**Product**
A six-axis table-top robot arm, 1 kg, that assembles, sorts and tests small parts.

**Who needs it, and why**
- Factories where people work by hand at rows of benches.
- They want to automate one bench at a time and move the arm later.

**Performance**
- Payload 1 kg, gripper included, centre of gravity within 50 mm of the tool face.
- Reach 465 mm from the upright base axis to the wrist centre.
- Repeatability ±0.1 mm.
- At least 250°/s on the first three axes and 500°/s on the last three.
- Base swing of at least ±140°.

**Size and mass**
- At most 25 kg, so that two people can move it.
- At most 380 mm of bench from front to back, sockets included, and 260 mm wide over everything when it points ahead.

**Use and environment**
- Indoors, with dust and splashes: IP54.
- No cable outside the arm that can snag.
- Ready at switch-on without a homing run.
- Must not drop when power fails.
- Yearly upkeep with the arm still bolted down.

**Must fit**
- Our 220 V cabinet with six servo drives. Its cables end in MIL-DTL-26482 plugs: shell 20 with 41 contacts, shell 16 with 26 contacts.
- Bench plate: four M8 at 134 mm (front to back) × 176 mm, and two 6 mm dowels 176 mm apart, 85 mm behind the front bolts.
- Existing grippers: 76 mm face, three M4 on a 65 mm circle, two 5 mm H7 pins 58 mm apart, their line turned 15° from one thread.

**Volume, cost and making**
- 600 a year.
- A mid-priced product: cost matters, but not at the expense of repeatability.
- We build small industrial robots. Assembly is by hand at benches, and tooling must pay for itself at this volume.

---

**What the brief asks of the joints**

The worst case is the arm stretched out level. With estimated link masses, the shoulder (J2) holds (5.7×0.08 + 2.4×0.22 + 2.6×0.37 + 2.2×0.51 + 1×0.627) × 9.81 = 36 N m. The elbow (J3) holds about 14 N m, and forearm roll (J4) and wrist bend (J5) about 2.6 N m.

±0.1 mm at 577 mm, the distance to the tool face, is 0.17 mrad. A planetary gearbox with 3 arcmin of play moves the tool 0.5 mm, so it is out. All six joints get strain-wave reducers.

**Decisions**

1. **Hold J2, J3 and J5 on both sides.** Each has its reducer on the near side and a 50×65×7 mm ball bearing on the far side. One-sided joints need fewer parts, but the harness would then need a hollow reducer, with only a 14 to 21 mm bore. The far support passes it through a 37 mm liner. J1's 82 N m peak, taken across about 140 mm between J2's bearings, is 590 N each, around a tenth of the ball bearing's capacity.

2. **Place the motors by width.** The limit is 130 mm each side of the middle.
   - J1: a motor under the reducer would block the harness, so it stands 55 mm in front and drives by belt.
   - J2: the motor is 97 mm long and fits inside the drum, so it drives directly.
   - J3: a direct motor would end 61 + 14 + 101 = 176 mm out. It moves 150 mm down the upper arm and drives by belt.
   - J4: a belt leaves the roll axis free for wires.
   - J5: the motor lies 100 mm back in the forearm, with a belt and idler.
   - J6: the motor drives directly inside the wrist.

3. **Size each drive.** Torque is motor × ratio × 0.75 efficiency, capped at the reducer's rating.

| Axis | Motor, reducer | Must hold | Motor gives | Rated / peak, N m | Speed |
|---|---|---|---|---|---|
| J1 | 200 W, size 20 | no gravity | 0.64×101×0.75 = 48 | 40 / 82 | 324°/s |
| J2 | 200 W, size 20 | 36 | 48 | 40 / 82 | 297°/s |
| J3 | 100 W, size 17 | 14 | 0.32×81×0.75 = 19 | 19 / 43 | 337°/s |
| J4 | 50 W, size 14 | 2.6 | 0.16×51×1.1×0.75 = 6.7 | 5.4 / 18 | 562°/s |
| J5 | 50 W, size 14 | 2.6 | 6.1 | 5.4 / 18 | 600°/s |
| J6 | 50 W, size 14 | 0.5 | 6.1 | 5.4 / 18 | 600°/s |

   A size 17 of ratio 80 at J2 would leave only 43 − 36 = 7 N m to accelerate with. No motor passes 5,500 of its 6,000 rpm. Twelve M3 screws on J2's 62 mm output circle grip with about 12 × 2,670 N × 0.15 × 0.031 m = 149 N m, above the 82 N m peak.

4. **Cast the links in aluminium.** Motors and reducers already weigh 8.5 kg. The other 12.5 kg is largely castings. If only half of it were iron, the arm would gain some 10 kg and break the limit. Milling hollow links from solid wastes most of the block, and permanent metal moulds are hard to repay at 600 a year. Sand-cast A356-T6 takes cores; link walls are mostly 5.5 mm.

5. **Run the harness along the axes.** From base to elbow, power and encoder bundles share one braid. At J1 it is 9.7 mm across and fills a third of the 17 mm tube. The harness is tied on both sides of every joint that it crosses. No jacketed cable crosses a joint; single fine-stranded wires do. The socket contacts set AWG24 as the thinnest wire they take.

6. **Stop each axis by what it can strike.**
   - J1: a lug meets a polyurethane sleeve at ±163°.
   - J2: forward, a hardened steel block with a polyurethane cap lands at −121.5°. Backward, the arm meets a buffer at 62°.
   - J4 turns more than a full turn between stops, so a fixed lug cannot serve. A dog on its shaft takes along a loose ring, which can turn 18° each way from its middle. That gives 164 + 18 = ±182°.
   - J3 and J5 have no buffer, and J6 has no stop. They rely on software limits: the buyer must say whether the cabinet's are safety-rated, or J3 and J5 need stops.

7. **Seal by gap.** Covers stand on 1 mm feet, which squeeze 1.5 mm foam to 1 mm whatever the screw torque. A felt ring, squeezed from 8 to 7 mm, closes the gap beside the J2 reducer. The reducers' output bearings and the ball bearings are bought sealed.

8. **Keep position and posture without power.** Every motor has a multi-turn absolute encoder and a spring brake. A lithium cell on a small board in the base keeps the turn counts.

**Making**

- Seven castings: sand-cast with cores, 1.1° draft, 2 mm stock on machined faces, then milled and painted.
- Seven ABS covers from five two-plate tools: 2.5 mm nominal walls, and screw pockets open to the side so that no slides are needed.
- Supports, adapter, drive cap, pulleys and output housing: turned 6061-T6. Roll shaft: 7075-T6. Tool flange: C45 steel.
- Cable tube, sleeve and liners: turned acetal, which the harness can rub on.
- Motor plates, brackets and lids: laser-cut, and bent where needed. J1's motor plate is 8 mm aluminium, so that its edge takes the M4 tension screw.
- Gaskets and felt: cut on steel-rule dies.
- J2 stop block: 42CrMo4 at 38 HRC. J4 ring: 450 HB wear plate. Their cushions: moulded TPU.
- Bought: motors, reducers, bearings, HTD 5M belts, sockets, seals, keys and screws.

**Assembly and service**

1. Fit the J1 reducer, motor and belt to the base, then the shoulder and cable tube.
2. Lead the tested harness up into the far cheek and close the shoulder lid.
3. Set the upper arm between the cheeks with its felt ring. Add the J2 drive, then the far bearing and support.
4. Add the elbow with the J3 drive, then build J4 into it.
5. Add forearm, wrist, J5 drive, forearm harness and J6 drive.
6. Close the bottom plate and rear box; tie, plug and earth the harness.
7. Fit the covers, and set the zeros with gauges that enter both links.

The cell is reached through a side access plate. Plug pairs and one earth screw under the elbow cap separate the forearm harness.

**Check against the brief**

The changes asked for from here on are not yet in the model that follows. Its release waits for the stops of J1 and J2, proof of the belts of J3 to J5, the gripper's supply, the buyer's answers on the J1 belt and on the limits of J3 and J5, and the tests still open.

- Payload 1 kg: to be confirmed by weighing the links. On estimated masses J2 holds 36 of its rated 40 N m, and the gripper's supply will add a little.
- Reach 465 mm: met. The forearm measures 246 mm from J3 to J5, which gives 218 + √(246² + 30²) = 465.8 mm. With 244 mm it would be 463.8 mm, 1 mm short.
- Repeatability: to be tested.
- Speeds: met, at least 297 and 562°/s against 250 and 500°/s.
- Swing: ±160° as drawn. J1's larger stop must be shown to leave ±140°. Beyond ±135° the controller keeps J2 above −113°, or the arm would meet the rear box.
- Mass: met, an estimated 21 of 25 kg.
- Bench room: met, 328 of 380 mm with sockets, 228 of 260 mm over the shoulder covers.
- IP54: to be tested.
- No outside cable, no homing: met by decisions 5 and 8 for the arm itself, **missed** for its gripper. The harness has no supply for a gripper: one must be led inside to a socket on the wrist, once the buyer says what the grippers take. From there a short lead has to cross J6 outside, as that drive is not hollow, so J6's ±360° must be cut to what the lead can follow without snagging.
- No drop: to be tested. J2's brake must hold 36/101 = 0.36 N m, and the brakes of J3, J4 and J5 hold only through their belts. A torn J3 belt would drop the forearm, and one at J4 or J5 the wrist, so their strength must be proved at peak torque and their change intervals set by a life test.
- Upkeep bolted down: met for the cell, which gives 0.2 mA × 8,760 h = 1.75 Ah a year at most, of the 2.4 Ah or so in an AA lithium cell. A worn J1 belt needs the bottom plate off, and so the arm off the bench. Its life must be tested, and the buyer asked whether a change off the bench will do.
- Cabinet, bench plate and the grippers' mounting: met. The sockets are shell 20 with 41 contacts and shell 16 with 26; the M8 holes lie at 134 × 176 mm, the dowels 176 mm apart and 85 mm behind the front bolts; the 76 mm flange has three M4 on 65 mm and two 5 mm H7 holes 58 mm apart, turned 15°.
- Cost: not costed. Whether the casting patterns and five cover tools pay for themselves at 600 a year must be worked out from quotes. Almost 300 screws are a real labour load.

**Weak spots**

- The stretched arm has 1.5 kg m²; rotor and wave generator add at least 4×10⁻⁵ × 101² = 0.4 kg m². At full speed that is ½ × 1.9 kg m² × (5.2 rad/s)² = 26 J. The J2 cap can take only part of that, and J1's sleeve only part of its 30 J at 5.65 rad/s, so the controller brakes first. If it fails to, someone could be hit: the stops of both must be resized for the whole blow with the motor still driving, and tested, at some cost in swing.
- Wires at J5 twist by 110° each way in only 140 mm between ties. Thicker bundles twist almost as sharply at J2 (90° in 127 mm), J3 (120° in 160 mm) and J4 (180° in 232 mm). Their life must be tested.
- The forearm can strike the base and the drum. The controller therefore opens J3 when J2 goes past −110°, and keeps J3 above −53° while J4 is rolled.
- The base's far rear corner and the upper arm's far wall may hold shrinkage. The first castings must be examined there.

design.py (build123d, millimetres) builds the pieces and their assembly, and ends with product, the parts list, where each made piece names the folder of its shop programs. Its other words: bodies: what moves as one, the first standing still; joins: how the copies of a body hold; joints: a tree, each at 0 in the pose drawn; stops: copies that meet at the end of a range; couples: gears, screws, belts and cables; followers: pushed along until they touch; order: each copy with the way it comes from, and how far; show: about six seconds of the product at work; stands: false if it is held, hung or bolted down; mounted: what a wall, door or bench holds; pushed: stays until it is moved on; yearly: how many are made in a year; spec: the ratings, loads, sizes and flows of such a product; drives: what moves each axis; tools: tool points with their payload; harnesses: wires and cables with their ends, holds and runs, cut to length. Part 1 of 4:

FILE: design.py
"""Six-axis table-top robot arm: 1 kg payload, 465 mm to the wrist centre, 21 kg.

The arm points to -X. Reducers and belts lie on the near side (-Y), support bearings and the harness on the far side (+Y).
Each link is built about its own joint: outer form, less its hollows, less the machined features of its list.

Screws in metal are class 12.9 (M3 1.6, M4 3.5 N m) and go in with threadlocker, which also seals the threads that run through a wall.
Screws on plastic have a nylon patch instead, and take 0.3 N m. Reducer flanges, side supports and the drive cap are bedded in flange sealant.
"""

import math
from collections import namedtuple
from functools import cache

from build123d import *


# ---------------------------------------------------------------- Axes
J2_Z = 300                  # floor to shoulder axis
ARM = 218                   # J2 to J3
OFFSET = 30                 # J3 to the J4 axis
FORE = 246                  # J3 to J5, along J4
HAND = 111                  # J5 to the tool face
DROOP = 5                   # the wrist points down by this angle

# ---------------------------------------------------------------- Foundry and shop
DRAFT = math.tan(math.radians(1.1))
STOCK = 2                   # on cast faces that are machined
WALL = 5.5                  # cast links
LEAD_IN = 0.5
EDGE_BREAK = 0.3            # on the milled edges of castings that a hand meets; left undrawn
SLIP = 0.04                 # off the diameter of a pilot
TIGHT = 0.02                # bearing seats N7; half of it on a k6 journal
EASE, FLOAT = 0.01, 0.5     # one ring of each support bearing slides and has this end play: only the reducer places the link along its axis
GASKET, GASKET_GAP, GASKET_BAND = 1.5, 1, 5     # closed-cell foam: free, squeezed to its hard stop, width
BOX_GASKET, BOX_GAP = 1, 0.8                    # nitrile, under M5 screws at 2 N m
FACE_RING, FACE_GROOVE = 1.5, 1.2               # O-rings between flat faces: cord, depth of the groove
PITCH = {3: 0.5, 4: 0.7, 5: 0.8, 8: 1.25}
CLEAR = {3: 3.4, 4: 4.5, 5: 5.5, 8: 9}
HEAD = {3: (5.5, 2.5), 4: (7, 3), 5: (8.5, 4), 8: (13, 6)}      # ISO 4762: head diameter, key
WASHER = {4: (4.3, 9, 0.8), 5: (5.3, 10, 1)}    # ISO 7089
SERRATED, TERMINAL_T = (4.3, 8, 0.5), 0.8       # DIN 6798 A; DIN 46234 ring terminal

# Outlines run anticlockwise round circles (x, y, radius; negative: hollow), joined by tangents or by an arc of the radius between.

# ---------------------------------------------------------------- Base
BASE_TOP, BASE_UNDER, BASE_WALL = 167, 5, 6
TURN_R = 78.5
BELL_FOOT_R, BELL_MID = 117.5, (108, 85)
FLAT_Y, FLAT_WALL, BASE_BACK = 77.5, 8.5, 84
FOOT_TOP, FOOT_Y, FOOT_FRONT, FOOT_CORNER, FOOT_BACK = 14, 99, -86, -61, 90
FOOT_ROUND, PAD_INNER_Y, PAD_ENDS = 1.5, 76, (-37, 58)
FLOOR_BOLTS = [(x, y) for x in (-57, 77) for y in (-88, 88)]
FLOOR_DOWELS = [(28, -88), (28, 88)]
BOTTOM = [(-74, 55, 20), 112, (-74, -55, 20), (65, -59, 16), (65, 59, 16)]
BOTTOM_T, RIM_TOP, RIM_WIDTH, RIM_LAND = 3, 18, 12, 8       # plate; rim round its opening, and the land outside the gasket
BOTTOM_SEAT = BASE_UNDER + BOTTOM_T
BOTTOM_SCREWS = [(-107, 0), (76, 0), *[(x, y) for x in (-62, 58) for y in (-70, 70)]]
HATCH_X, HATCH_Z, HATCH_W, HATCH_H = 2, 72.5, 94, 112
HATCH_SCREWS = [(x, y) for x in (-41, 41) for y in (-50, 50)]
LABEL_HOLE, LABEL_DEPTH, LABEL_HOLES = 2.5, 1, [(x, y) for x in (-24, 24) for y in (-24, 13)]
WINDOW = (76, 94, 16)                           # behind each access plate
EARTH_Y, EARTH_Z = 67.5, 34                     # earth lug behind the far plate
HATCH_T, SHEET = 2.5, 2
BOX_X, BOX_Z, BOX_W, BOX_H, BOX_DEPTH = 101, 86, 90, 142, 82
BOX_FLANGE, BOX_REBATE, BOX_WALL = 8, 11.5, 4.5
BOX_SCREWS = [(x, y) for x in (-39.5, 39.5) for y in (-65.5, 65.5)]
Socket = namedtuple("Socket", "y z shell d out thread flat flange seal")       # MIL-DTL-26482 jam-nut receptacles; flat: the thread across its one flat
POWER_SOCKET = Socket(0, 72, 20, 31.7, 27, 34.93, 33.32, 46, 37)
SIGNAL_SOCKET = Socket(17, 112, 16, 25.4, 20, 28.58, 27.08, 38, 31)
SOCKET_PITCH, SOCKET_PLAY = round(25.4 / 18, 3), 0.25                           # UNEF; the standard's D-shaped hole keys the shell against turning
BOX_END = 5                                     # the sockets are put in from inside, and come out with the harness
BOX_EARTH_AT, BOX_EARTH_H = (-20, 46), 8        # earth boss inside the box's end
NOSE_X, NOSE_Z, NOSE_D = -102.5, 120, 18        # boss of the J1 tension screw
NOSE_SINK, NOSE_WALL, BONDED_SEAL = 6, 5, (4.5, 7, 1)       # its head is sunk, and bears on a steel washer with a rubber lip
J1_STOP, J1_STOP_X, J1_STOP_D = 163, 58, 22     # at this angle a lug under the turntable meets a sleeved M8 screw on the base

# ---------------------------------------------------------------- Shoulder, heights from the floor
SEAM = 1
DISC_TOP, DECK_Z, DECK_X, CONE_R = 189, 231, 45, 66
CHEEK_IN, CHEEK_FLOOR, CHEEK_OUT = 71, 80, 90
CHEEK = [(0, 0, 64), -200, (-28, -100, 10), (28, -100, 10), -200]
CHEEK_TAPER = [(0, 0, 56), (-36, -100, 10), (36, -100, 10)]    # the cheeks draw in toward the drum
CHEEK_CROWN = [(0, 2, 38), 200, (-10, -28, 20), 34, (10, -28, 20), 200]
CHEEK_SCREWS = [(0, 60), (-56.5, -19.5), (56.5, -19.5), (-32, -104), (32, -104)]
CHEEK_COVER_H = 23
LID, LID_OPENING = [(39, -19, 6), (39, 19, 6), (0, 0, 43), (-39, 19, 6), (-39, -19, 6), (0, 0, 43)], 72
CHEEK_EARTH = (84, 28, -40)                     # y, x and z from J2 of the earth screw in the far cheek
LID_SCREWS = [(x, y) for x in (-41, 41) for y in (-18, 18)]
BUFFER, BUFFER_FOOT = (16, 14, 12), 1.5         # the one on the deck is held by an M5 screw deep inside it, on its steel foot
REAR_BUFFER, REAR_BUFFER_Z, J2_REAR_STOP = (32, 46), 229.5, 62  # at this angle the back of the upper arm lands on this one
J2_STOP, ABUTMENT_Y, ABUTMENT_R = -121.5, (44.5, 55), 61.5      # there the cap of the drum's stop block lies flat against an abutment on the deck
TRACK_Y, TRACK_D = 70, 108                      # raised ring inside the near cheek, faced for the felt to run on

# ---------------------------------------------------------------- Upper arm, from J2
DRUM_R, DRUM_NEAR, DRUM_FAR = 53.5, 64.5, 69
COLLAR_R, COLLAR_Y = 59, 53                     # raised band round the J2 reducer's seat
FELT_D, FELT_T, FELT_SINK = 106, 8, 1.5         # a ring in the drum's end closes the gap to the cheek against dust; two machined faces squeeze it by an eighth
ARM_IN, ARM_OUT, WEB_Y, CHEEK_ROOM = 53, 88, 62, 67.5
HEAD_R, HEEL = 48, (63, 84, 37)
ARM_SIDE = [(0, ARM, HEAD_R), (-190, 32, -217), (-4, 79, -25), (0, 0, DRUM_R - 1), 320, HEEL, 420]
ARM_RIM = [(0, ARM, HEAD_R), (-190, 32, -217), (36, 74, 12), HEEL, 420]
ARM_SCREWS = [(-22.5, 176.5), (21.5, 97), (70, 52), (45.5, 226), (85.5, 135)]
ARM_LEAN = 25.5                                 # line from J3 to its motor
# the saddle between the prongs: place across the arm, half width, where the curve starts and ends below J3, fullness
ARM_SADDLE = [(-60, 68, 50, 130, 2), (-40, 61, 58, 125, 2), (-20, 57, 64, 115, 2), (0, 56, 66, 107, 2.2), (20, 56, 68, 107, 2.3), (40, 59, 68, 117, 2.3), (60, 67, 68, 138, 2.2)]
RIB = [(-34, 36), (30, 36), (36, 103), (31, 104), (4, 72), (-30, 45)]
RIB_W = 13
ARM_CROWN = [(0, -1), (0.9, 8), (2.4, 11.4), (5.5, 14.2), (11, 17), (21, 20.2), (31, 21.7), (38, 22)]     # way in from the rim (the ridge is at 40), height
ARM_VAULT = [(0, -1), (0.2, 4.5), (1.7, 8), (3.3, 10.1), (6, 12.2), (11, 14.7), (21, 17.8), (31, 19.2), (38, 19.5)]    # the same inside
ARM_RIDGE = [(1, ARM), (39, 155), (62, 85)]
BUFFER_ANGLE, BUFFER_Y, BUFFER_SEAT = 35, -51, 59.5
# The forward stop of J2 is a steel block let into a pad on the drum: the pocket's wall takes the blow, and the screw only holds it down.
# Its tooth backs a polyurethane cap, which the abutment thus loads in compression alone.
STOP_FOOT, STOP_PLAY = (18, 14, 6), 0.1
TOOTH, TOOTH_X, TOOTH_ROOT = (5, 11, 10.5), 4, 1
STOP_SCREW, STOP_SINK, CAP_GRIP = (-3.2, 0), (9, 4), 0.15   # the cap is this much tighter on each side of the tooth
STOP_PAD, STOP_RAMP = (22, 20), 14              # top of the pad, and how far its back runs out onto the drum
ARM_EARTH_AT = (72, 51, 174)                    # y, x and z of the earth screw under the cable cover

# ---------------------------------------------------------------- Elbow, from J3
NECK_X, NECK_R, ELBOW_Y, ELBOW_BOSS_R, CAP_X = -85, 46, 51, 45, 50
# rows: x, half width, bottom, top, height of the widest line, fullness
ELBOW = [(NECK_X - STOCK, NECK_R, OFFSET - NECK_R, OFFSET + NECK_R, OFFSET, 2), (-80, 46, -17.5, 75, 29, 2), (-71, 46, -26, 73.5, 23, 2.05), (-60, 46.5, -41, 73, 13, 2.15),
         (-46, 48, -49, 73, 6, 2.25), (-25, 49, -50, 73, 3, 2.3), (0, 49, -50, 73, 3, 2.3), (26, 49, -50, 71, 3, 2.3), (CAP_X + STOCK, 47, -49, 65, 3, 2.3)]
CAP = [(0, 47, -49, 65, 3, 2.3), (10, 45, -48.7, 61, 3, 2.35), (19, 42, -47.5, 55, 2, 2.5), (25, 37, -44, 48, 1, 2.6), (28, 29, -37, 39, 1, 2.6)]
CAP_SCREWS = [(-29, 48), (29, 48), (-36, -26), (36, -26)]
ELBOW_EARTH_AT = (24, 49, 9)                    # x, z and y each way of two earth screws, one for each harness

# ---------------------------------------------------------------- Forearm, from J5
FORK_IN, FORK_OUT = 40, 62
FORE_NECK_X = FORE + NECK_X - SEAM
FORE_SIDE = [(0, 0, 44), (113, -23, 26), (113, 23, 26)]
FORE_CROWN = [(-19, 13, 7), (-19, -13, 7), (38, 109, 140), (115, -15, 6), (115, 15, 6), (38, -109, 140)]
FORE_SCREWS = [(x, side * y) for x, y in ((16, 41), (56, 42.7), (115, 45.2)) for side in (-1, 1)]
FORE_COVER_H, FORE_SKIRT = 33, 10.5
# Behind FORE_BLEND the flat top and underside flow round the covers' ends into the neck. Rows: x, half width (the cover faces cut it), half height, corner radius.
FORE_BLEND = 100
FORE_NECK = [(113, 89, 50.3, 26), (126, 76, 50.6, 26), (139, 63, 50, 27), (146, 57, 48.9, 32), (151, 51, 47.4, 40.5), (155, 47.6, 46.5, 44.6),
             (FORE_NECK_X, NECK_R, NECK_R, 45), (FORE_NECK_X + STOCK, 45.8, 45.8, 45)]
FORE_NECK_ROOM = [(112, 54, 42.5, 4), (135, 56, 43.5, 3.8), (147, 47, 42, 2.9)]     # x, half width, half height, fullness
FORE_SADDLE = [(18 * k, *[(41.5, 32, 59, 3), (41.5, 34, 61, 3), (42, 44, 71, 2.9), (44, 58, 94, 2.5)][abs(k)]) for k in range(-3, 4)]
CROTCH_X, CROTCH_HOLE = 58, 40                  # the driver's way to the J4 screws
FORE_EARTH_AT = (55, 53, -26)                   # y, x and z of the earth screw in the far prong

# ---------------------------------------------------------------- Wrist, from J5
WRIST_R, WRIST_HALF, WRIST_CHAMFER, WRIST_Y, WRIST_FRONT = 38.5, 37, 8, 38.5, 69
WRIST_SCREWS = [(x, y) for x in (-30, 30) for y in (-30, 30)]
WRIST_PAD_X, WRIST_PAD_Y, WRIST_EARTH_Y = 27.5, 14, -4          # seats behind the J6 motor for a cable bracket and an earth screw
OUTPUT_D, OUTPUT_FOOT, OUTPUT_T = 76, 4, 10
TOOL_CIRCLE, TOOL_PINS, TOOL_TURN = 65, 58, 15  # three M4, two 5 H7; turn of the flange as it stands
TOOL_CHAMFER, SKIRT_SLOT = 1.2, (5, 17, 3, 0.8) # a slot under the flange: its ends from the skirt's edge, width, depth

# ---------------------------------------------------------------- Zero lugs: how far they reach from their axis
# An axis is zeroed by a gauge that enters both its links: a key in the slots of J1, J2, J4 and J6; at J3 and J5 a pin that slides along the slot into a reamed hole.
J2_LUG, J3_LUG, J5_LUG = 63, 57, 49
J3_PIN, J5_PIN, ZERO_PIN = 54, 47, 3

# ---------------------------------------------------------------- Covers
COVER_WALL, COVER_SEAT, COVER_SKIRT = 2.5, 4, 7
COVER_FOOT = {3: 5.8, 4: 7.2}                   # a foot under each screw stands on the casting and sets the gasket's squeeze
EAR = {3: 5.2, 4: 6}                            # radius of the casting's boss round that screw

# ---------------------------------------------------------------- Bought drives
Gear = namedtuple("Gear", "d circle count out_d out_circle nose flange back_d hollow_d bore spigot")
SIZE_20 = Gear(90, 84, 12, 70, 62, 17, 14, 54, 27, 21, 60)      # hat-type strain wave units
SIZE_17 = Gear(80, 74, 12, 60, 54, 16, 14, 50, 25, 19, 50)
SIZE_14 = Gear(70, 64, 8, 50, 44, 14, 10, 42, 20, 14, 40)
GEAR_BACK, GEAR_THREAD, SPIGOT_L = 5, 8, 3.6
Motor = namedtuple("Motor", "frame corner_d pilot circle screw flange shaft_d shaft_l stator brake encoder")
MOTOR_200 = Motor(60, 77, 50, 70, 4, 6, 14, 30, 46, 29, 22)     # 60 mm servo frame
MOTOR_100 = Motor(40, 53, 30, 46, 3, 5, 8, 25, 48, 33, 20)      # 40 mm servo frame
MOTOR_50 = Motor(40, 53, 30, 46, 3, 5, 8, 25, 34, 33, 20)
MOTOR_PILOT, SOCKET_X, GROMMET = 2.5, 7, (8, 2)
Key = namedtuple("Key", "side length shaft hub")                # DIN 6885 A: square section, length, depth of its way in shaft and hub
KEY_3, KEY_5 = Key(3, 16, 1.8, 1.4), Key(5, 20, 3, 2.3)
KEYS = {MOTOR_50.shaft_d: KEY_3, MOTOR_200.shaft_d: KEY_5, SIZE_14.hollow_d: KEY_3, SIZE_20.hollow_d: KEY_3}    # as the servos come; hollow shafts have wall for the small one only
MOTOR_KEY, GEAR_KEY = 6, 2                                      # from a motor's face, and from a reducer's back, to its key
OIL_SEAL, OIL_SEAL_W = {14: 22, 8: 14}, 4                       # in each motor's nose: outside by the shaft's diameter, width
SIDE_BEARING, NECK_BEARING = (50, 65, 7), (60, 78, 10)          # 6810, 6812

# ---------------------------------------------------------------- Belt drives, HTD 5M
BELT_PITCH, BELT_W, BELT_BACK, BELT_TOOTH, PITCH_LINE = 5, 9, 1.7, 3, 0.57
GROOVE_R, GROOVE_DEPTH, GROOVE_FLARE, TIP_R = 1.6, 2.2, 8, 0.48 # HTD 5M groove: root radius, depth, angle of each flank, radius at the tips
HUB_L, RIM_T, TEETH_L = 6, 1.5, 10
PULLEY_L, PULLEY_BELT = HUB_L + RIM_T + TEETH_L, HUB_L + RIM_T + (TEETH_L - BELT_W) / 2
Pulley = namedtuple("Pulley", "teeth bore hub_d")
WAIST_PULLEY, WAIST_MOTOR_PULLEY = Pulley(26, SIZE_20.hollow_d, 38), Pulley(26, MOTOR_200.shaft_d, 26)
ROLL_PULLEY, PULLEY = Pulley(22, SIZE_14.hollow_d, 31), Pulley(20, MOTOR_50.shaft_d, 20)
PULLEYS = {"J1": (WAIST_MOTOR_PULLEY, WAIST_PULLEY), "J3": (PULLEY, PULLEY), "J4": (PULLEY, ROLL_PULLEY), "J5": (PULLEY, PULLEY)}
J1_SPAN, J3_SPAN, J4_SPAN, J5_SPAN = 55, 150, 47.5, 100         # belts of 240, 400, 200 and 300
SET_SCREWS, SET_SCREW_L = [Rot(0, 0, 0), Rot(0, 0, 90)], 5      # a key drives each hub; one screw on the key and one beside it keep the hub from creeping
PULLEY_OFF = 5                                                  # motor face to its pulley, set with a slip gauge
PLATE_T, PLATE_SCREWS = 3, [(18, -26), (18, 26)]
WAIST_PLATE_T, WAIST_PLATE_NOSE, WAIST_PLATE_SCREWS = 8, 32, [(0, -42), (0, 42)]
TAKE_UP = 1.5                                                   # each way, in the plates' slots
IDLER, IDLER_D, IDLER_SEAT, IDLER_L, IDLER_STUD = (56, -23), 14, 56, 19, 7

# ---------------------------------------------------------------- Seats of the joints
SUPPORT_D, SUPPORT_T, SUPPORT_PILOT, SUPPORT_REACH, SUPPORT_BORE = 77.5, 4, 66, 11, 42
SUPPORT_SCREWS = (72, 6, 30)
LINER_BORE, LINER_FLANGE, LINER_OUT = 37, (58, 2), 1            # an acetal liner in each support; the cable bracket holds its flange down
LINER_LIPS = (1.8, 3)                                           # radii at its inner and outer mouth
SUPPORT_PLAY = 0.4                                              # in the fork: a support centres itself in its bearing before its screws clamp it
J1_SEAT = 155
J1_FACE = J1_SEAT + SIZE_20.flange + SIZE_20.nose
J1_PULLEY = J1_SEAT - GEAR_BACK - 1.5
J1_MOTOR = NOSE_Z - WAIST_PLATE_T / 2
J1_PULLEY_OFF = J1_PULLEY - PULLEY_L - HUB_L - RIM_T - J1_MOTOR # brings the teeth of both pulleys into one plane
OUT_WALL = 6                                                    # under the output screws
TUBE_D, TUBE_BORE, TUBE_L, TUBE_FLANGE, TUBE_T, TUBE_SCREWS = 20, 17, 66, 44, 3, (35, 3, 30)
J2_SEAT, ADAPTER_T, DRUM_MOUTH = 54, 8, 78
J2_FACE = J2_SEAT + ADAPTER_T + SIZE_20.flange + SIZE_20.nose
DRIVE_CAP_D, DRIVE_CAP_PILOT, DRIVE_CAP_T, DRIVE_CAP_SCREWS = 108, 96, 4, (102, 12, 15)
J3_SEAT = 61
J3_FACE = J3_SEAT - SIZE_17.nose
J3_BELT = J3_SEAT + SIZE_17.flange + GEAR_BACK + 1              # where the pulleys' teeth begin
J3_MOTOR = J3_BELT - HUB_L - RIM_T - PULLEY_OFF
J4_SEAT = -55
J4_FACE = J4_SEAT - SIZE_14.flange - SIZE_14.nose
J4_PULLEY = J4_SEAT + GEAR_BACK + 1
J4_MOTOR = J4_PULLEY + PULLEY_L + HUB_L + RIM_T + PULLEY_OFF
SPACER_L, SPACER_HEX, SPACER_STUD, SPACER_TAP = 25, 7, 8, 10    # two M4 pillars carry the J4 motor
BULKHEAD = J4_MOTOR - PLATE_T - SPACER_L
# J4 makes more than a full turn, so its stop has lost motion: a dog on the roll shaft takes a loose ring along by its lug, until the ring's three tabs
# press polyurethane pads against the ends of three pockets in the elbow. All these flanks are radial; their angles count each way from their middles.
RING_IN, RING_OUT, RING_T, RING_X, RING_PLAY = 30.1, 34.8, 5, -68.3, 18
LUG_R, LUG_HALF, TAB_R, TAB_HALF, TABS = 25.4, 8, 38.4, 6, (0, 120, 240)
DOG_IN, DOG_OUT, DOG_HALF = 25.5, 29.6, 8
STOP_POCKET_R, STOP_POCKET_HALF, STOP_POCKET_DEPTH = 38.8, 54, 5.2
CUSHION_IN, CUSHION_OUT, CUSHION_BAND = 35.2, 38.5, 1.2         # a band joins the six pads, and keeps the ring off the bearing
SHAFT_COLLAR, SHAFT_FRONT, SHAFT_SCREWS = 65, -91, (28, 6, 0)
SLEEVE_D, SLEEVE_BORE, SLEEVE_L, SLEEVE_COLLAR = 13, 10.5, 64, (18, 2)
J5_SEAT = 47
J5_FACE = J5_SEAT - SIZE_14.nose
J5_BELT = J5_SEAT + SIZE_14.flange + GEAR_BACK + 1
J5_MOTOR = J5_BELT - HUB_L - RIM_T - PULLEY_OFF
O_RING, O_GROOVE, O_GROOVE_AT = 1, (1.6, 0.8), 0.9              # cord; groove's width and depth, and its place on a spigot
J6_PILOT, J6_MOTOR_SEAT, WRIST_SEAL = (58, 6), 2, 59            # the pilot is a ring round the motor's flange
J6_FACE = WRIST_FRONT + OUTPUT_T + SIZE_14.flange + SIZE_14.nose
FLANGE_SINK = 3.2

# ---------------------------------------------------------------- Harness holders and board
STRIP_W, TIE_NOTCH, BRACKET_T = 16, 2, 3                        # wide enough for two bundles side by side
TIES = (58, 106)                                                # from the axis of the support
POST_X, POST_FOOT, POST_W, POST_TIE, POST_WIDE = -8, 22, 26, 38, 20
POST_SCREWS = [(14, -8), (14, 8)]
GUARD_TOP, GUARD_TIE, GUARD_SCREWS = 28, 33, [(27, -8), (27, 8)]    # the arm's harness is tied underneath; the screws count from the J4 motor's axis
TONGUE_W, ROLL_TIE, PLUGS_X = 20, 65, (55, 66)                  # the forearm's is tied on top in the elbow's mouth, between four plug pairs
FOOT_W, FOOT_L, FOOT_HOLES, FOOT_SCREWS = 18, 14, 10, [(0, -4.5), (0, 4.5)]     # foot of the brackets in drum and wrist; its screws lie FOOT_HOLES from the bend's outer corner
DRUM_PAD_Y, DRUM_PAD_X = 55.5, -25.5                            # the drum's bracket crosses the axis to the rear,
DRUM_STEP, DRUM_TIE = 13, 40                                    # and steps down to lie just over the J2 motor's end
WRIST_WINDOW = (17.5, 13, 28)                                   # the wrist's lies over the J6 motor, with a window for its plugs: place, length, width
WRIST_TIE, LEAD_TIE, WRIST_SLOTS = 42, 38, 7                    # the bundles are tied between its two slots, and on their way back outside them
BOARD, BOARD_T, BOARD_AT, STANDOFF_L = (68, 42), 1.6, (26, -39), 8
HOLDER_PEGS = [(-23.25, 6), (23.25, -6)]                        # AA cell holder
BOARD_SCREWS = [(x, y) for x in (-30, 30) for y in (-17, 17)]


# ================================================================ Drawing aids

def ring(d, count, start=0):
    """Points on a bolt circle."""
    return [polar(d / 2, start + 360 * k / count) for k in range(count)]


def polar(r, angle):
    return r * math.cos(math.radians(angle)), r * math.sin(math.radians(angle))


def flipped(points):
    return [(x, -y) for x, y in points]


def near(y, x=0, z=0):
    """A face that looks to the near side, y out from the middle."""
    return Plane((x, -y, z), (1, 0, 0), (0, -1, 0))


def far(y, x=0, z=0):
    return Plane((x, y, z), (1, 0, 0), (0, 1, 0))


def above(z, x=0, y=0):
    return Plane((x, y, z), (1, 0, 0), (0, 0, 1))


def below(z, x=0, y=0):
    return Plane((x, y, z), (1, 0, 0), (0, 0, -1))


def front(x, z=0, y=0):
    return Plane((x, y, z), (0, -1, 0), (-1, 0, 0))


def rear(x, z=0, y=0):
    return Plane((x, y, z), (0, 1, 0), (1, 0, 0))


def turned(plane, angle):
    return Plane(plane.location * Rot(0, 0, angle))


def oblong(w, h, r, x=0, y=0):
    return [(x + a * (w / 2 - r), y + b * (h / 2 - r), r) for a, b in ((1, 1), (-1, 1), (-1, -1), (1, -1))]


def sector(inner, outer, half, radii, turn=0):
    """Part of a ring, so many degrees each way from its middle, with radial ends. radii: of all its corners, or of each."""
    corners = [(*polar(at, turn + side * (half - math.degrees(math.asin(r / at)))), r) for r, side, outside in
               zip(radii if isinstance(radii, tuple) else [radii] * 4, (1, 1, -1, -1), (True, False, False, True)) for at in [outer - r if outside else inner + r]]
    return [(0, 0, outer), *corners[:2], (0, 0, -inner), *corners[2:]]


def grown(circles, by):
    return [(*c[:2], c[2] + by) if isinstance(c, tuple) else c + by for c in circles]


def arcs(circles, inset=0):
    """The arcs of an outline: centre, signed radius, and the outward directions at start and end."""
    full = []
    for k, item in enumerate(circles):
        if isinstance(item, tuple):
            full.append((complex(*item[:2]), item[2]))
            continue
        a, b = circles[k - 1], circles[(k + 1) % len(circles)]
        span, to_a, to_b = complex(*b[:2]) - complex(*a[:2]), abs(item - a[2]), abs(item - b[2])
        along = (to_a ** 2 - to_b ** 2 + abs(span) ** 2) / (2 * abs(span))
        full.append((complex(*a[:2]) + span / abs(span) * complex(along, math.copysign(math.sqrt(to_a ** 2 - along ** 2), item)), item))
    ways = []
    for (a, ra), (b, rb) in zip(full, full[1:] + full[:1]):
        lean = (ra - rb) / abs(b - a)
        ways.append((b - a) / abs(b - a) * complex(lean, -math.sqrt(1 - lean ** 2) if abs(lean) < 1 - 1e-9 else 0))
    return [(centre, r - inset, ways[k - 1], ways[k]) for k, (centre, r) in enumerate(full)]


def outline_edges(circles, inset=0):
    edges, bends = [], arcs(circles, inset)
    for (centre, r, start, end), (onward, onward_r, *_) in zip(bends, bends[1:] + bends[:1]):
        half = (end / start) ** 0.5
        half *= 1 if half.imag * r > 0 else -1
        a, m, b, c = [(p.real, p.imag) for p in (centre + r * start, centre + r * start * half, centre + r * end, onward + onward_r * end)]
        edges.append(Edge.make_three_point_arc(a, m, b))
        if math.dist(b, c) > 1e-4:
            edges.append(Edge.make_line(b, c))
    return edges


def outline(circles, inset=0):
    return Wire(outline_edges(circles, inset))


def stepped(plane, circles, levels):
    """A solid over an outline, through levels of (height, inset)."""
    return Solid.make_loft([plane.offset(h) * outline(circles, inset) for h, inset in levels], ruled=True)


def drafted(circles, half, inset=0, z=0):
    """A side outline, half wide each way, with draft from the parting at y = 0."""
    return stepped(near(0, z=z), circles, [(-half, inset), (0, inset - half * DRAFT), (half, inset)])


def prism(plane, circles, start, end, inset=0):
    return Solid.extrude(plane.offset(start) * Face(outline(circles, inset)), plane.z_dir * (end - start))


def rod(plane, d, start, end, at=(0, 0)):
    return Solid.make_cylinder(d / 2, end - start, Plane(plane.location * Pos(*at, start)))


def boss(plane, d, height, slope=2 * DRAFT):
    """A drafted boss whose top lies in the plane."""
    return Solid.make_cone(d / 2 + height * slope, d / 2, height, plane.offset(-height))


def spun(profile):
    """A solid about Z from (diameter, z) corners."""
    return Solid.revolve(Face(Wire.make_polygon([(d / 2, 0, z) for d, z in profile])), 360, Axis.Z)


def full(t, power):
    """A point of a superellipse of unit size."""
    c, s = math.cos(t), math.sin(t)
    size = (abs(c) ** power + abs(s) ** power) ** (1 / power)
    return c / size, s / size


def even(rows, count):
    """Rows at even steps, on curves that pass through the given ones and never overshoot them."""
    steps = [math.hypot(b[0] - a[0], max(abs(v - u) for u, v in zip(a[1:4], b[1:4]))) for a, b in zip(rows, rows[1:])]
    rates = [[(v - u) / h for u, v in zip(a, b)] for a, b, h in zip(rows, rows[1:], steps)]
    slopes = [rates[0], *([2 * p * q / (p + q) if p * q > 0 else 0 for p, q in zip(a, b)] for a, b in zip(rates, rates[1:])), rates[-1]]
    out = []
    for i in range(count):
        s, k = i * sum(steps) / (count - 1), 0
        while k < len(steps) - 1 and s > steps[k]:
            s, k = s - steps[k], k + 1
        t, h = s / steps[k], steps[k]
        out.append([(1 + 2 * t) * (1 - t) ** 2 * a + t * (1 - t) ** 2 * h * p + t * t * (3 - 2 * t) * b + t * t * (t - 1) * h * q
                    for a, b, p, q in zip(rows[k], rows[k + 1], slopes[k], slopes[k + 1])])
    return out


def oval(x, half, z0, z1, mid, power, wall=0):
    unit = [full(math.tau * k / 24 - math.pi / 2, power) for k in range(24)]
    points = [(x, (half - wall) * c, mid + s * ((z1 - mid if s > 0 else mid - z0) - wall)) for c, s in unit]
    return Wire([Edge.make_spline(points, periodic=True, parameters=list(range(25)))])


def body(rows, wall=0):
    """A smooth solid along X through oval rows."""
    return Solid.make_loft([oval(*row, wall) for row in even(rows, 14)])


def squared(x, half, high, r, slope):
    """A section with round corners, whose top and underside fall by the slope from the parting at y = 0."""
    side = high - half * slope
    face = Face(Wire.make_polygon([(x, y, z) for y, z in ((0, high), (-half, side), (-half, -side), (0, -high), (half, -side), (half, side))]))
    return face.fillet_2d(r, [v for v in face.vertices() if abs(v.Y) > 1]).outer_wire()


def saddle(plane, rows, wall=0, reach=90):
    """The gap of a fork: U sections that open toward the plane's -X, lofted along its normal."""
    sections = []
    for k, (across, half, start, end, power) in enumerate(rows):
        a, b = rows[max(k - 1, 0)], rows[min(k + 1, len(rows) - 1)]
        half, end = half + wall, end + wall * math.hypot(1, (b[3] - a[3]) / (b[0] - a[0]))
        bow = [(start + (end - start) * s, half * c, across) for c, s in (full(math.pi * i / 10, power) for i in range(11))]
        pace = bow[1][0] - bow[0][0]
        curve = Edge.make_spline(bow, [(pace, 0, 0), (-pace, 0, 0)], parameters=list(range(11)), scale=False)
        sides = Wire.make_polygon([bow[-1], (-reach, -half, across), (-reach, half, across), bow[0]], close=False)
        sections.append(plane * Wire([curve, *sides.edges()]))
    return Solid.make_loft(sections)


def blended(solid, other, r, mode=Mode.ADD):
    """Adds or cuts another solid, and rounds the edges where the two meet."""
    with BuildPart() as part:
        add(solid)
        add(other, mode=mode)
        fillet(part.edges(Select.NEW), r)
    return part.part


def ears(rim, screws, r, reach=8):
    """For each screw at a rim, an outline that runs from round the screw out through the rim."""
    shapes = []
    for x, y in screws:
        out = (rim.closest_points(Vector(x, y))[0] - Vector(x, y)).normalized() * reach
        shapes.append([(x, y, r), (x + out.X, y + out.Y, r + 0.5)])
    return shapes


def lug(plane, root, tip, width):
    """A zero lug that points to -X, with its outer face in the plane."""
    return stepped(plane, oblong(tip - root, 8, 2, -(root + tip) / 2), [(-width, -0.4), (0, 0)])


# ================================================================ Machined features
# Each lies on a plane whose normal points at the tool.

Facing = namedtuple("Facing", "name plane")                                         # all that stands above the plane
Bore = namedtuple("Bore", "name plane d depth cored fit", defaults=(0, False))      # cored: the hole that is there; fit: IT7, with a lead-in unless "datum"
BackFace = namedtuple("BackFace", "name plane d depth")                             # a face that looks away from the tool, cut through a bore
Pocket = namedtuple("Pocket", "name plane circles depth band", defaults=(None,))    # band: width of metal inside the outline
Holes = namedtuple("Holes", "name plane points d depth reamed", defaults=(False,))
Sinks = namedtuple("Sinks", "name plane points d depth")                            # counterbores and spot faces
Taps = namedtuple("Taps", "name plane points d depth")
Groove = namedtuple("Groove", "name plane bore")                                    # in a face, for an O-ring of that bore
Mark = namedtuple("Mark", "name plane start end width depth", defaults=(2, 1))      # a slot for a zero gauge
GROOVE_W = 2
POINT = 0.5 / math.tan(math.radians(59))        # a drill's point, in diameters


def drilled_depth(taps):
    return taps.depth + 2 * PITCH[taps.d]


def cutters(feature):
    """The solids that a feature takes away."""
    match feature:
        case Facing(_, plane):
            return [rod(plane, 700, 0, 30)]
        case Bore(_, plane, d, depth, _, True):
            return [plane * spun([(0, -depth), (d, -depth), (d, -LEAD_IN), (d + 2 * LEAD_IN, 0), (0, 0)])]
        case Bore(_, plane, d, depth) | BackFace(_, plane, d, depth):
            return [rod(plane, d, -depth, 0)]
        case Pocket(_, plane, circles, depth):
            return [prism(plane, circles, -depth, 0)]
        case Groove(_, plane, bore):
            return [plane * spun([(bore, -FACE_GROOVE), (bore + 2 * GROOVE_W, -FACE_GROOVE), (bore + 2 * GROOVE_W, 0), (bore, 0)])]
        case Mark(_, plane, start, end, width, depth):
            return [prism(plane, [(*start, width / 2), (*end, width / 2)], -depth, 4)]
        case Holes(_, plane, points, d, depth, False):
            hole = spun([(0, -depth - POINT * d), (d, -depth), (d, 1), (0, 1)])
        case Holes(_, plane, points, d, depth, True):
            hole = spun([(0, -depth - 1 - POINT * (d - 0.2)), (d - 0.2, -depth - 1), (d - 0.2, -depth), (d, -depth), (d, 1), (0, 1)])
        case Sinks(_, plane, points, d, depth):
            hole = rod(Plane.XY, d, -depth, 0)
        case Taps(_, plane, points, d, depth):
            core, deep = d - PITCH[d], drilled_depth(feature)
            hole = spun([(0, -deep - POINT * core), (core, -deep), (core, -depth), (d, -depth), (d, 1), (0, 1)])
    return [plane.location * Pos(*p) * hole for p in points]


def machined(casting, features):
    with BuildPart() as part:
        add(casting)
        for kinds in ((Facing,), (Bore, BackFace, Pocket, Sinks, Groove), (Holes, Taps, Mark)):
            if solids := [solid for feature in features if isinstance(feature, kinds) for solid in cutters(feature)]:
                add(solids, mode=Mode.SUBTRACT, clean=False)
    return part.part


def hollowed(outside, *hollows):
    with BuildPart() as part:
        add(outside)
        for hollow in hollows:
            add(hollow, mode=Mode.SUBTRACT, clean=False)
    return part.part


# ================================================================ Outer forms of the castings, with their stock

def bell(inset, flat, bottom, top):
    """The bell of the base between two heights, cut by its side flats and its back."""
    with BuildPart() as part:
        with BuildSketch(Plane.XZ):
            with BuildLine():
                wall = ThreePointArc((BELL_FOOT_R - inset, BASE_UNDER), (BELL_MID[0] - inset, BELL_MID[1]), (TURN_R - 0.5 - inset, BASE_TOP + STOCK))
                Polyline(wall @ 1, (0, BASE_TOP + STOCK), (0, BASE_UNDER), wall @ 0)
            make_face()
        revolve(axis=Axis.Z)
        back = BASE_BACK - inset
        with BuildSketch(Plane.XY.offset(bottom)) as plan:
            Polygon((-130, -flat), (back, -flat), (back + flat * DRAFT, 0), (back, flat), (-130, flat), align=None)
            fillet(plan.vertices().filter_by(lambda v: abs(v.X - back) < 0.01), 10)
        extrude(amount=top - bottom, mode=Mode.INTERSECT)
    return part.part


@cache
def base_outside():
    with BuildPart() as part:
        add(bell(0, FLAT_Y, BASE_UNDER, BASE_TOP + STOCK))
        fillet([e for e in part.edges() if e.geom_type not in (GeomType.LINE, GeomType.CIRCLE) and e.bounding_box().size.Z > 0.01], 4)
        add(blended(part.part, boss(front(NOSE_X - STOCK, NOSE_Z), NOSE_D, 16), 3), mode=Mode.REPLACE)  # boss for the tension screw
        add(drafted(oblong(70, BOX_H, 0.5, BOX_X + STOCK - 35, BOX_Z), BOX_W / 2))                      # neck for the rear box
        with BuildPart():                                                                               # foot strips
            with BuildSketch(Plane.XY.offset(-STOCK)) as plan:
                Polygon((FOOT_FRONT, 4 - FLAT_Y), (FOOT_FRONT, -FLAT_Y - 2), (FOOT_CORNER, -FOOT_Y), (FOOT_BACK, -FOOT_Y), (FOOT_BACK + FOOT_Y * DRAFT, 0),
                        (FOOT_BACK, FOOT_Y), (FOOT_CORNER, FOOT_Y), (FOOT_FRONT, FLAT_Y + 2), (FOOT_FRONT, FLAT_Y - 4), align=None)
                fillet(plan.vertices().filter_by(lambda v: abs(v.Y) > FOOT_Y - 1 and v.X > 0), 4)
            extrude(amount=2 * FOOT_TOP)
            right, left, *under = oblong(2 * FOOT_Y, 60, FOOT_ROUND, 0, FOOT_TOP - 30)
            add(prism(rear(0), [right, (0, right[1] + FOOT_Y * DRAFT, FOOT_ROUND), left, *under], -150, 150), mode=Mode.INTERSECT)
            with Locations((0, 0, BASE_UNDER - 5)):                                                     # four pads are left standing
                Box(300, 2 * PAD_INNER_Y, 10, mode=Mode.SUBTRACT)
                with Locations((sum(PAD_ENDS) / 2, 0)):
                    Box(PAD_ENDS[1] - PAD_ENDS[0], 300, 10, mode=Mode.SUBTRACT)
    return part.part


@cache
def shoulder_outside():
    with BuildPart() as part:
        with BuildSketch(Plane.XZ):                                                                     # turntable, and the cone over it
            with BuildLine():
                Polyline((CONE_R, DECK_Z + STOCK), (0, DECK_Z + STOCK), (0, BASE_TOP + SEAM - STOCK), (TURN_R, BASE_TOP + SEAM - STOCK), (TURN_R, DISC_TOP - 6))
                Spline((TURN_R, DISC_TOP - 6), (TURN_R - 2, DISC_TOP + 7), (TURN_R - 7, DISC_TOP + 25), (CONE_R, DECK_Z + STOCK), tangents=[(0, 1), (-0.25, 1)])
            make_face()
        revolve(axis=Axis.Z)
        add(blended(part.part, drafted(CHEEK, CHEEK_OUT + STOCK, z=J2_Z), 6), mode=Mode.REPLACE)
        for side in (-1, 1):                                                                            # scoops at front and back
            scoop = [(side * x, z, 18) for x, z in ((100, 260), (DECK_X + 15, 260), (DECK_X + 21, DISC_TOP + 17), (100, DISC_TOP + 14))][::side]
            add(stepped(near(0), scoop, [(-80, 0), (0, 80 * DRAFT), (80, 0)]) & rod(above(DECK_Z), 300, -60, STOCK + 1), mode=Mode.SUBTRACT)
            fillet(part.edges(Select.NEW).filter_by(lambda e: e.center().Z < DECK_Z), 3)
    return part.part


@cache
def shoulder_gap():
    """The room between the cheeks, less the zero lug, the pads for lid and buffer, the felt's track and the abutment of J2."""
    with BuildPart() as part:
        for side in (-1, 1):
            rim = prism(near(0, z=J2_Z), oblong(200, 145, 5, 0, 12.5), side * (CHEEK_IN - 4), side * (CHEEK_IN + 12))
            add(rim - stepped(near(0, z=J2_Z), CHEEK_TAPER, [(side * (CHEEK_IN + out), -out) for out in (-5, 15)]))
        add(lug(near(CHEEK_IN + 13, z=J2_Z), 52, J2_LUG, 15), mode=Mode.SUBTRACT)
        add(prism(rear(0), oblong(2 * CHEEK_IN, 170, 7, 0, DECK_Z + 84), -100, 100))
        add([prism(above(DECK_Z), LID, -5, 1.5), rod(above(REAR_BUFFER_Z), BUFFER[0] + 2, -5, STOCK, REAR_BUFFER)], mode=Mode.SUBTRACT)
        add(boss(far(STOCK - TRACK_Y, z=J2_Z), TRACK_D, 5), mode=Mode.SUBTRACT)
        swing, r = Rot(0, 0, BUFFER_ANGLE - J2_STOP), 1.5
        face = [(swing * Pos(-BUFFER[0] / 2 - r, ABUTMENT_R + out)).position for out in (r, 15)]
        add(prism(near(0, z=J2_Z), [*[(p.X, p.Y, r) for p in face], (14, -ABUTMENT_R - 13, r), (-2, -ABUTMENT_R - 8, 6)], *ABUTMENT_Y), mode=Mode.SUBTRACT)
    return part.part


ARM_LINE = turned(near(0, z=ARM), ARM_LEAN - 90)                                # x runs from J3 to its motor
ARM_FORK = Plane(ARM_LINE.origin, ARM_LINE.x_dir, ARM_LINE.y_dir)
BUFFER_FACE = Plane(Rot(0, -BUFFER_ANGLE, 0) * Pos(0, BUFFER_Y, BUFFER_SEAT))


def arm_relief(wall=0):
    """Both sides of the arm step in below the covers, to pass between the cheeks."""
    step = [(0, 0, CHEEK_ROOM), (-70, 72, 10), (-70, -60, 10), (140, -55, 10), (132, 85, 10), (HEEL[0] + 2, HEEL[1] - 1, -HEEL[2] - 0.5)]
    return [stepped(near(0), step, [(side * (y - wall), inset - wall) for y, inset in ((WEB_Y, 7), (WEB_Y + 2, 3), (WEB_Y + 7, 0.8), (ARM_OUT + 20, 0))]) for side in (1, -1)]


@cache
def upper_arm_outside():
    with BuildPart() as part:
        add(blended(drafted(ARM_SIDE, ARM_OUT + STOCK), saddle(ARM_FORK, ARM_SADDLE), 5, Mode.SUBTRACT))
        add([boss(face(-ARM_IN, z=ARM), 2 * HEAD_R - 5, 22) for face in (near, far)], clean=False)
        add(arm_relief(), mode=Mode.SUBTRACT)
        add(near(0) * upper_arm_drum())
        add(upper_arm_pad())
        add([lug(near(DRUM_NEAR), 48, J2_LUG, 8), lug(near(ARM_IN + 9, z=ARM), 40, J3_LUG, 8.5), upper_arm_rib()], clean=False)
    return part.part


def upper_arm_drum():
    with BuildPart() as part:
        add(spun([(0, -DRUM_FAR - STOCK), (2 * DRUM_R, -DRUM_FAR - STOCK), (2 * DRUM_R + 2.8, 0), (2 * DRUM_R + 0.6, COLLAR_Y),
                  (2 * COLLAR_R, COLLAR_Y), (2 * COLLAR_R - 0.6, DRUM_NEAR + STOCK), (0, DRUM_NEAR + STOCK)]))
        for k, r in ((-1, 1), (0, 3.5)):                                                                # the collar's rim, then its root
            fillet(part.edges().filter_by(GeomType.CIRCLE).filter_by_position(Axis.Z, COLLAR_Y - 0.1, COLLAR_Y + 0.1).sort_by(SortBy.RADIUS)[k], r)
    return part.part


def upper_arm_pad():
    """Round the stop block, with a ramp that backs it."""
    length, width = STOP_PAD
    return BUFFER_FACE * Solid.make_loft([Pos(Z=-16) * outline(oblong(length + STOP_RAMP + 8, width + 3, 5, STOP_RAMP / 2)), outline(oblong(length, width, 4))], ruled=True)


def upper_arm_rib():
    with BuildPart() as part:
        with BuildSketch(Plane.XZ):
            with BuildLine():
                Polyline(RIB[-1], *RIB[:4])
                ThreePointArc(*RIB[3:])
            make_face()
        extrude(amount=RIB_W / 2, both=True)
        fillet(part.edges().filter_by(GeomType.CIRCLE), 4)
    return part.part


PIN_BOSS, J3_ZERO, J5_ZERO = below(-52, -45), near(ELBOW_Y, -J3_PIN), near(WRIST_Y + 1, -J5_PIN)


@cache
def elbow_outside():
    with BuildPart() as part:
        add(blended(body(ELBOW), [boss(face(ELBOW_Y + STOCK), 2 * ELBOW_BOSS_R, 45) for face in (near, far)], 3))
        add(boss(J3_ZERO, 11, 16))                                                                      # zero lug
        add(blended(part.part, boss(PIN_BOSS, 12, 9, 0.4), 4), mode=Mode.REPLACE)                       # boss with a pin hole
        add(stepped(above(ELBOW[4][3], -45), oblong(28, 14, 3), [(-4, -1), (2, 0)]))                    # tie-down pad
        for side in (-1, 1):                                                                            # flutes
            add(turned(rear(-24, 55, side * 39), 90) * spun([(0, 0), (6, 1), (10, 5), (10, 90), (0, 90)]), mode=Mode.SUBTRACT)
    return part.part


def forearm_neck():
    """It starts with the fork's own section, and so joins it without an edge."""
    _, nose, normal, _ = arcs(FORE_SIDE, -(FORK_OUT + STOCK) * DRAFT)[0]
    x, half, _, r = FORE_NECK[0]
    first = FORE_BLEND, half + x - FORE_BLEND, (nose - normal.real * FORE_BLEND) / normal.imag, r
    loft = Solid.make_loft([squared(*row, DRAFT / normal.imag) for row in even([first, *FORE_NECK], 18)])
    return loft & rod(near(0), 400, -FORK_OUT - STOCK, FORK_OUT + STOCK)


@cache
def forearm_outside():
    with BuildPart() as part:
        add(blended(drafted(FORE_SIDE, FORK_OUT + STOCK), saddle(Plane.XY, FORE_SADDLE), 4, Mode.SUBTRACT))
        add([boss(face(-FORK_IN), 2 * WRIST_R + 1, 8) for face in (near, far)], clean=False)
        split(bisect_by=front(FORE_BLEND))
        add(forearm_neck())
        add(lug(near(FORK_IN + 14), 40, J5_LUG, 12.5))
    return part.part


WRIST_SIDE = [(0, 0, WRIST_R), (-WRIST_FRONT - 20, WRIST_R - 10, 10), (-WRIST_FRONT - 20, 10 - WRIST_R, 10)]


@cache
def wrist_outside():
    edge = WRIST_HALF - WRIST_CHAMFER
    with BuildPart() as part:
        add(stepped(near(0), WRIST_SIDE, [(-WRIST_HALF, WRIST_CHAMFER), (-edge, 0), (0, -edge * DRAFT), (edge, 0), (WRIST_HALF, WRIST_CHAMFER)]))
        fillet(part.edges().filter_by(lambda e: abs(abs(e.center().Y) - edge) < 0.01), 10)
        split(bisect_by=rear(-WRIST_FRONT - STOCK))
        add([boss(face(WRIST_Y + STOCK), 2 * WRIST_R - 3, 13) for face in (near, far)])
        add(boss(J5_ZERO, 6, 4))                                                                        # zero pip
    return part.part


def box_section(inset=0):
    """A rectangle with a rebate along each corner."""
    x, y, r = BOX_W / 2 - inset, BOX_H / 2 - inset, 3.5
    quarter = [(x - r, y - BOX_REBATE - r, r), (x - BOX_REBATE + r, y - BOX_REBATE + r, -r), (x - BOX_REBATE - r, y - r, r)]
    return [(a * u, b * v, radius) for a, b in ((1, 1), (-1, 1), (-1, -1), (1, -1)) for u, v, radius in quarter[::a * b]]


@cache
def rear_box_outside():
    taper = BOX_DEPTH * DRAFT
    with BuildPart() as part:
        add(stepped(Plane.XY, box_section(0.3), [(0, 0), (BOX_DEPTH, taper)]))
        fillet(part.edges().group_by(Axis.Z)[-1], 1.8)
        add(stepped(Plane.XY, oblong(BOX_W, BOX_H, 2), [(-STOCK, -0.2), (BOX_FLANGE + STOCK, 0.1)]))
    return part.part

# ================================================================ Outer forms of the covers; with a wall, the room inside

def shoulder_cover_form(wall=0):
    lip = [(-1, wall), (COVER_SKIRT - 2, wall + 0.2), (COVER_SKIRT - 0.8, wall + 1.6)] if wall else [(0, 0), (COVER_SKIRT - 2, 0.15), (COVER_SKIRT, 0.9), (COVER_SKIRT + 1.2, 2.6)]
    sections = [Pos(Z=h) * outline(CHEEK, inset) for h, inset in lip]
    return Solid.make_loft([*sections, Pos(Z=CHEEK_COVER_H - wall) * outline(CHEEK_CROWN, wall / 3)], ruled=True)


def arm_cover_form(wall=0):
    rim, ridge = outline(ARM_RIM, wall or 1), Edge.make_three_point_arc(*ARM_RIDGE)
    points = [rim.position_at(k / 60) for k in range(60)]
    crest = [ridge.closest_points(p)[0] for p in points]
    crest = [sum((crest[(k + i) % 60] for i in range(-3, 4)), Vector()) / 7 for k in range(60)]
    levels = [[p + (c - p) * way / 40 + Vector(0, 0, h) for p, c in zip(points, crest)] for way, h in even(ARM_VAULT if wall else ARM_CROWN, 15)]
    dome = Solid.make_loft([Wire([Edge.make_spline(level, periodic=True, parameters=list(range(61)))]) for level in levels[0 if wall else 1:]])
    return dome if wall else dome.fuse(stepped(Plane.XY, ARM_RIM, [(0, 0), (COVER_SKIRT - 2, 0.15), (COVER_SKIRT - 0.5, 0.8), (COVER_SKIRT + 0.5, 3)]))


def forearm_cover_form(wall=0):
    def rim(inset):
        """The rim, broken where the facets meet it."""
        nose, lower, *back, upper = outline_edges(FORE_SIDE, inset)
        breaks = (0, 0.32, 0.38, 0.62, 0.68, 1)
        first, *rest = [nose.trim(a, b) for a, b in zip(breaks, breaks[1:])]
        return Wire([*rest, lower.trim(0, 0.85), lower.trim(0.85, 1), *back, upper.trim(0, 0.15), upper.trim(0.15, 1), first])

    skirt = [(-1, wall), (FORE_SKIRT - 2, wall + 0.2), (FORE_SKIRT - 0.2, wall + 1.1)] if wall else [(0, 0), (FORE_SKIRT, 0.25)]
    return Solid.make_loft([*[Pos(Z=h) * rim(inset) for h, inset in skirt],
                            *[Pos(Z=FORE_COVER_H - wall - drop) * outline(FORE_CROWN, wall / 2 + inset) for drop, inset in ((1.4, -1), (0, 1.8))]], ruled=True)


def elbow_cap_form(wall=0):
    rows = [(x - wall * x / CAP[-1][0] if x or not wall else -1, *rest) for x, *rest in CAP]
    return rear(0).to_local_coords(body(rows, wall))


# ================================================================ Hollows of the castings, and what is machined on them

def flange_holes(gear):
    return ring(gear.circle, gear.count, 180 / gear.count)


def output_holes(gear):
    """Twelve holes, or on the smallest size eight of them, in pairs."""
    return [p for k, p in enumerate(ring(gear.out_circle, 12, 15)) if gear.count == 12 or k % 3 != 1]


def motor_holes(motor):
    return ring(motor.circle, 4, 45)


def plate_ribs(plane, wall):
    """Two ribs from the walls that carry a motor plate; the plane is the motor's face."""
    return [prism(plane, [(x, y, 4.5), (x, math.copysign(wall, y), 6)], -11.5, STOCK) for x, y in PLATE_SCREWS]


def plate_seat(plane):
    return [*[Pocket("Motor plate seat", plane.offset(STOCK), oblong(18, 12, 4.5, x, y - math.copysign(0.5, y)), STOCK) for x, y in PLATE_SCREWS],
            Taps("Motor plate screws", plane, PLATE_SCREWS, 3, 8)]


def gear_seat(plane, gear, pilot):
    """For a reducer whose output reaches through the floor; the plane is the seat."""
    return [Bore("Reducer seat", plane.offset(pilot), gear.d, pilot, gear.out_d - 2, True),
            Bore("Reducer passage", plane, gear.out_d + 2, 9, gear.out_d - 2),
            Taps("Reducer screws", plane, flange_holes(gear), 3, 9.5)]


def support_seat(plane, over):
    return [Bore("Support seat", plane.offset(over), SUPPORT_D + 0.5, over, SUPPORT_PILOT - 4),
            Bore("Support pilot", plane, SUPPORT_PILOT, 10.5, SUPPORT_PILOT - 4, True),
            Taps("Support screws", plane, ring(*SUPPORT_SCREWS), 3, 11)]


def bearing_seat(plane, wall):
    _, outer, width = SIDE_BEARING
    return [Bore("Bearing seat", plane, outer - TIGHT, width, outer - 8, True), Bore("Bearing shoulder", plane.offset(-width), outer - 4, wall - width + 1, outer - 8)]


def datum_bore(face, gear):
    """Bored in line with the bearing seat. The output recess on the other side is centred on it."""
    return Bore("Datum bore", far(OUT_WALL - face), gear.out_d - 16, OUT_WALL + STOCK + 0.5, gear.out_d - 20, "datum")


def earth_seat(plane, depth=8):
    return [Sinks("Earth seat, left bare", plane.offset(STOCK), [(0, 0)], 15, STOCK), Taps("Earth screw", plane, [(0, 0)], 4, depth)]


def output_seat(side, face, gear):
    """A recess for a reducer's output in the near side, and the land for its screws inside."""
    return [Bore("Output recess", near(side), gear.out_d, side - face, gear.out_d - 20, True),
            Holes("Output screws", near(face), output_holes(gear), CLEAR[3], OUT_WALL + 3),
            Bore("Land for the output screws", far(OUT_WALL + 4 * STOCK - face), gear.out_d + 0.5, 4 * STOCK, gear.out_d - 20),
            datum_bore(face, gear)]


# ---------------------------------------------------------------- Base
J1_MOTOR_FACE = above(J1_MOTOR, -J1_SPAN)
HATCHES = [face(FLAT_Y - HATCH_T, HATCH_X, HATCH_Z) for face in (near, far)]
HATCH, BOX_OPENING = oblong(HATCH_W, HATCH_H, 3), oblong(BOX_W - 11, BOX_H - 11, 20)
BASE_EARTH = far(EARTH_Y, HATCH_X, EARTH_Z)


@cache
def base_room():
    with BuildPart() as part:
        add(bell(BASE_WALL, FLAT_Y - FLAT_WALL, RIM_TOP, BASE_TOP - 7))
        fillet(part.edges().filter_by(Plane.XY), 3)
        add(boss(below(J1_SEAT - 7), SIZE_20.d + 10, 20, 0.3), mode=Mode.SUBTRACT)                      # ring under the J1 reducer
        for x, y in WAIST_PLATE_SCREWS:                                                                 # ribs for the motor plate
            add(prism(J1_MOTOR_FACE, [(x, y, 6), (x, 2 * y, 4)], WAIST_PLATE_T - STOCK, 60), mode=Mode.SUBTRACT)
        add(prism(rear(0, BOX_Z), BOX_OPENING, 62, BOX_X + STOCK))
        add(prism(Plane.XY, BOTTOM, BASE_UNDER, RIM_TOP + 1, RIM_WIDTH))
        add([prism(face(0, HATCH_X, HATCH_Z), oblong(*WINDOW), 60, FLAT_Y) for face in (near, far)])
        add([rod(plane, 10, -10, 1, p) for plane in HATCHES for p in HATCH_SCREWS], mode=Mode.SUBTRACT)  # bosses keep these threads blind
        add(prism(BASE_EARTH, [(0, 0, 6), (0, 15, 8.5)], -13.5, STOCK), mode=Mode.SUBTRACT)
        add(boss(below(BASE_TOP - 23, J1_STOP_X), 18, 18, 0.1), mode=Mode.SUBTRACT)                     # boss for the J1 stop
        add(boss(rear(NOSE_X + NOSE_SINK + NOSE_WALL, NOSE_Z), NOSE_D + 6, 12), mode=Mode.SUBTRACT)
        add(spun([(0, 140), (SIZE_20.back_d + 4, 140), (SIZE_20.back_d + 4, J1_SEAT + STOCK), (SIZE_20.d - 4, J1_SEAT + STOCK), (SIZE_20.d - 4, BASE_TOP + STOCK), (0, BASE_TOP + STOCK)]))
    return part.part


BASE_FEATURES = [
    Facing("Pads", below(0)),
    Pocket("Seat of the bottom plate", below(BASE_UNDER), grown(BOTTOM, 0.5), BOTTOM_T, RIM_WIDTH + 1),
    Pocket("Rebate for its gasket", below(BOTTOM_SEAT), grown(BOTTOM, 0.3 - RIM_LAND), GASKET_GAP),
    *[Pocket("Motor plate seat", below(J1_MOTOR + WAIST_PLATE_T - STOCK, -J1_SPAN), oblong(26, 22, 9.5, *p), STOCK) for p in WAIST_PLATE_SCREWS],
    Holes("Floor bolts", below(0), FLOOR_BOLTS, CLEAR[8], FOOT_TOP + 2),
    Holes("Floor dowels", below(BASE_UNDER), FLOOR_DOWELS, 6, FOOT_TOP - 3, True),
    Taps("Bottom plate screws", below(BOTTOM_SEAT), BOTTOM_SCREWS, 3, 6),
    Taps("Motor plate screws", below(J1_MOTOR + WAIST_PLATE_T, -J1_SPAN), WAIST_PLATE_SCREWS, 4, 9),
    Facing("Top", above(BASE_TOP)),
    Bore("J1 reducer seat", above(BASE_TOP), SIZE_20.d, BASE_TOP - J1_SEAT, SIZE_20.back_d + 4, True),
    Taps("J1 reducer screws", above(J1_SEAT), flange_holes(SIZE_20), 3, 8.5),
    Taps("J1 stop screw", above(BASE_TOP), [(J1_STOP_X, 0)], 8, 16.5),
    *[Pocket("Access plate recess", plane.offset(HATCH_T), grown(HATCH, 0.5), HATCH_T, 15) for plane in HATCHES],
    *[Pocket("Rebate for its gasket", plane.offset(HATCH_T), grown(oblong(*WINDOW), GASKET_BAND + 0.3), HATCH_T + GASKET_GAP) for plane in HATCHES],
    *[Taps("Access plate screws", plane, HATCH_SCREWS, 3, 6.5) for plane in HATCHES],
    *earth_seat(BASE_EARTH),
    Facing("Box face", rear(BOX_X, BOX_Z)),
    Taps("Box screws", rear(BOX_X, BOX_Z), BOX_SCREWS, 5, 13.5),
    Bore("Face of the tension boss", front(NOSE_X - STOCK - 1, NOSE_Z), NOSE_D + 4, STOCK + 1),
    Sinks("Seat of the bonded seal", front(NOSE_X, NOSE_Z), [(0, 0)], BONDED_SEAL[1] + 0.5, NOSE_SINK),
    Holes("Tension screw", front(NOSE_X + NOSE_SINK, NOSE_Z), [(0, 0)], CLEAR[4], NOSE_WALL + 3),
    Mark("J1 zero mark", front(-TURN_R, BASE_TOP), (0, 1), (0, -5)),
]


def make_base():
    return machined(hollowed(base_outside(), base_room()), BASE_FEATURES)


BOX_EARTH = below(BOX_DEPTH - BOX_END - BOX_EARTH_H, *BOX_EARTH_AT)


def socket_face(socket):
    return above(BOX_DEPTH, socket.y, socket.z - BOX_Z)


def socket_pad(socket):
    return below(BOX_DEPTH - BOX_END - STOCK, socket.y, socket.z - BOX_Z)


def socket_hole(socket, corner=2.6):
    """Round, with the flat on top."""
    r = (socket.thread + SOCKET_PLAY) / 2
    y = socket.flat + SOCKET_PLAY - r - corner
    return [(0, 0, r), *[(side * math.sqrt((r - corner) ** 2 - y ** 2), y, corner) for side in (1, -1)]]
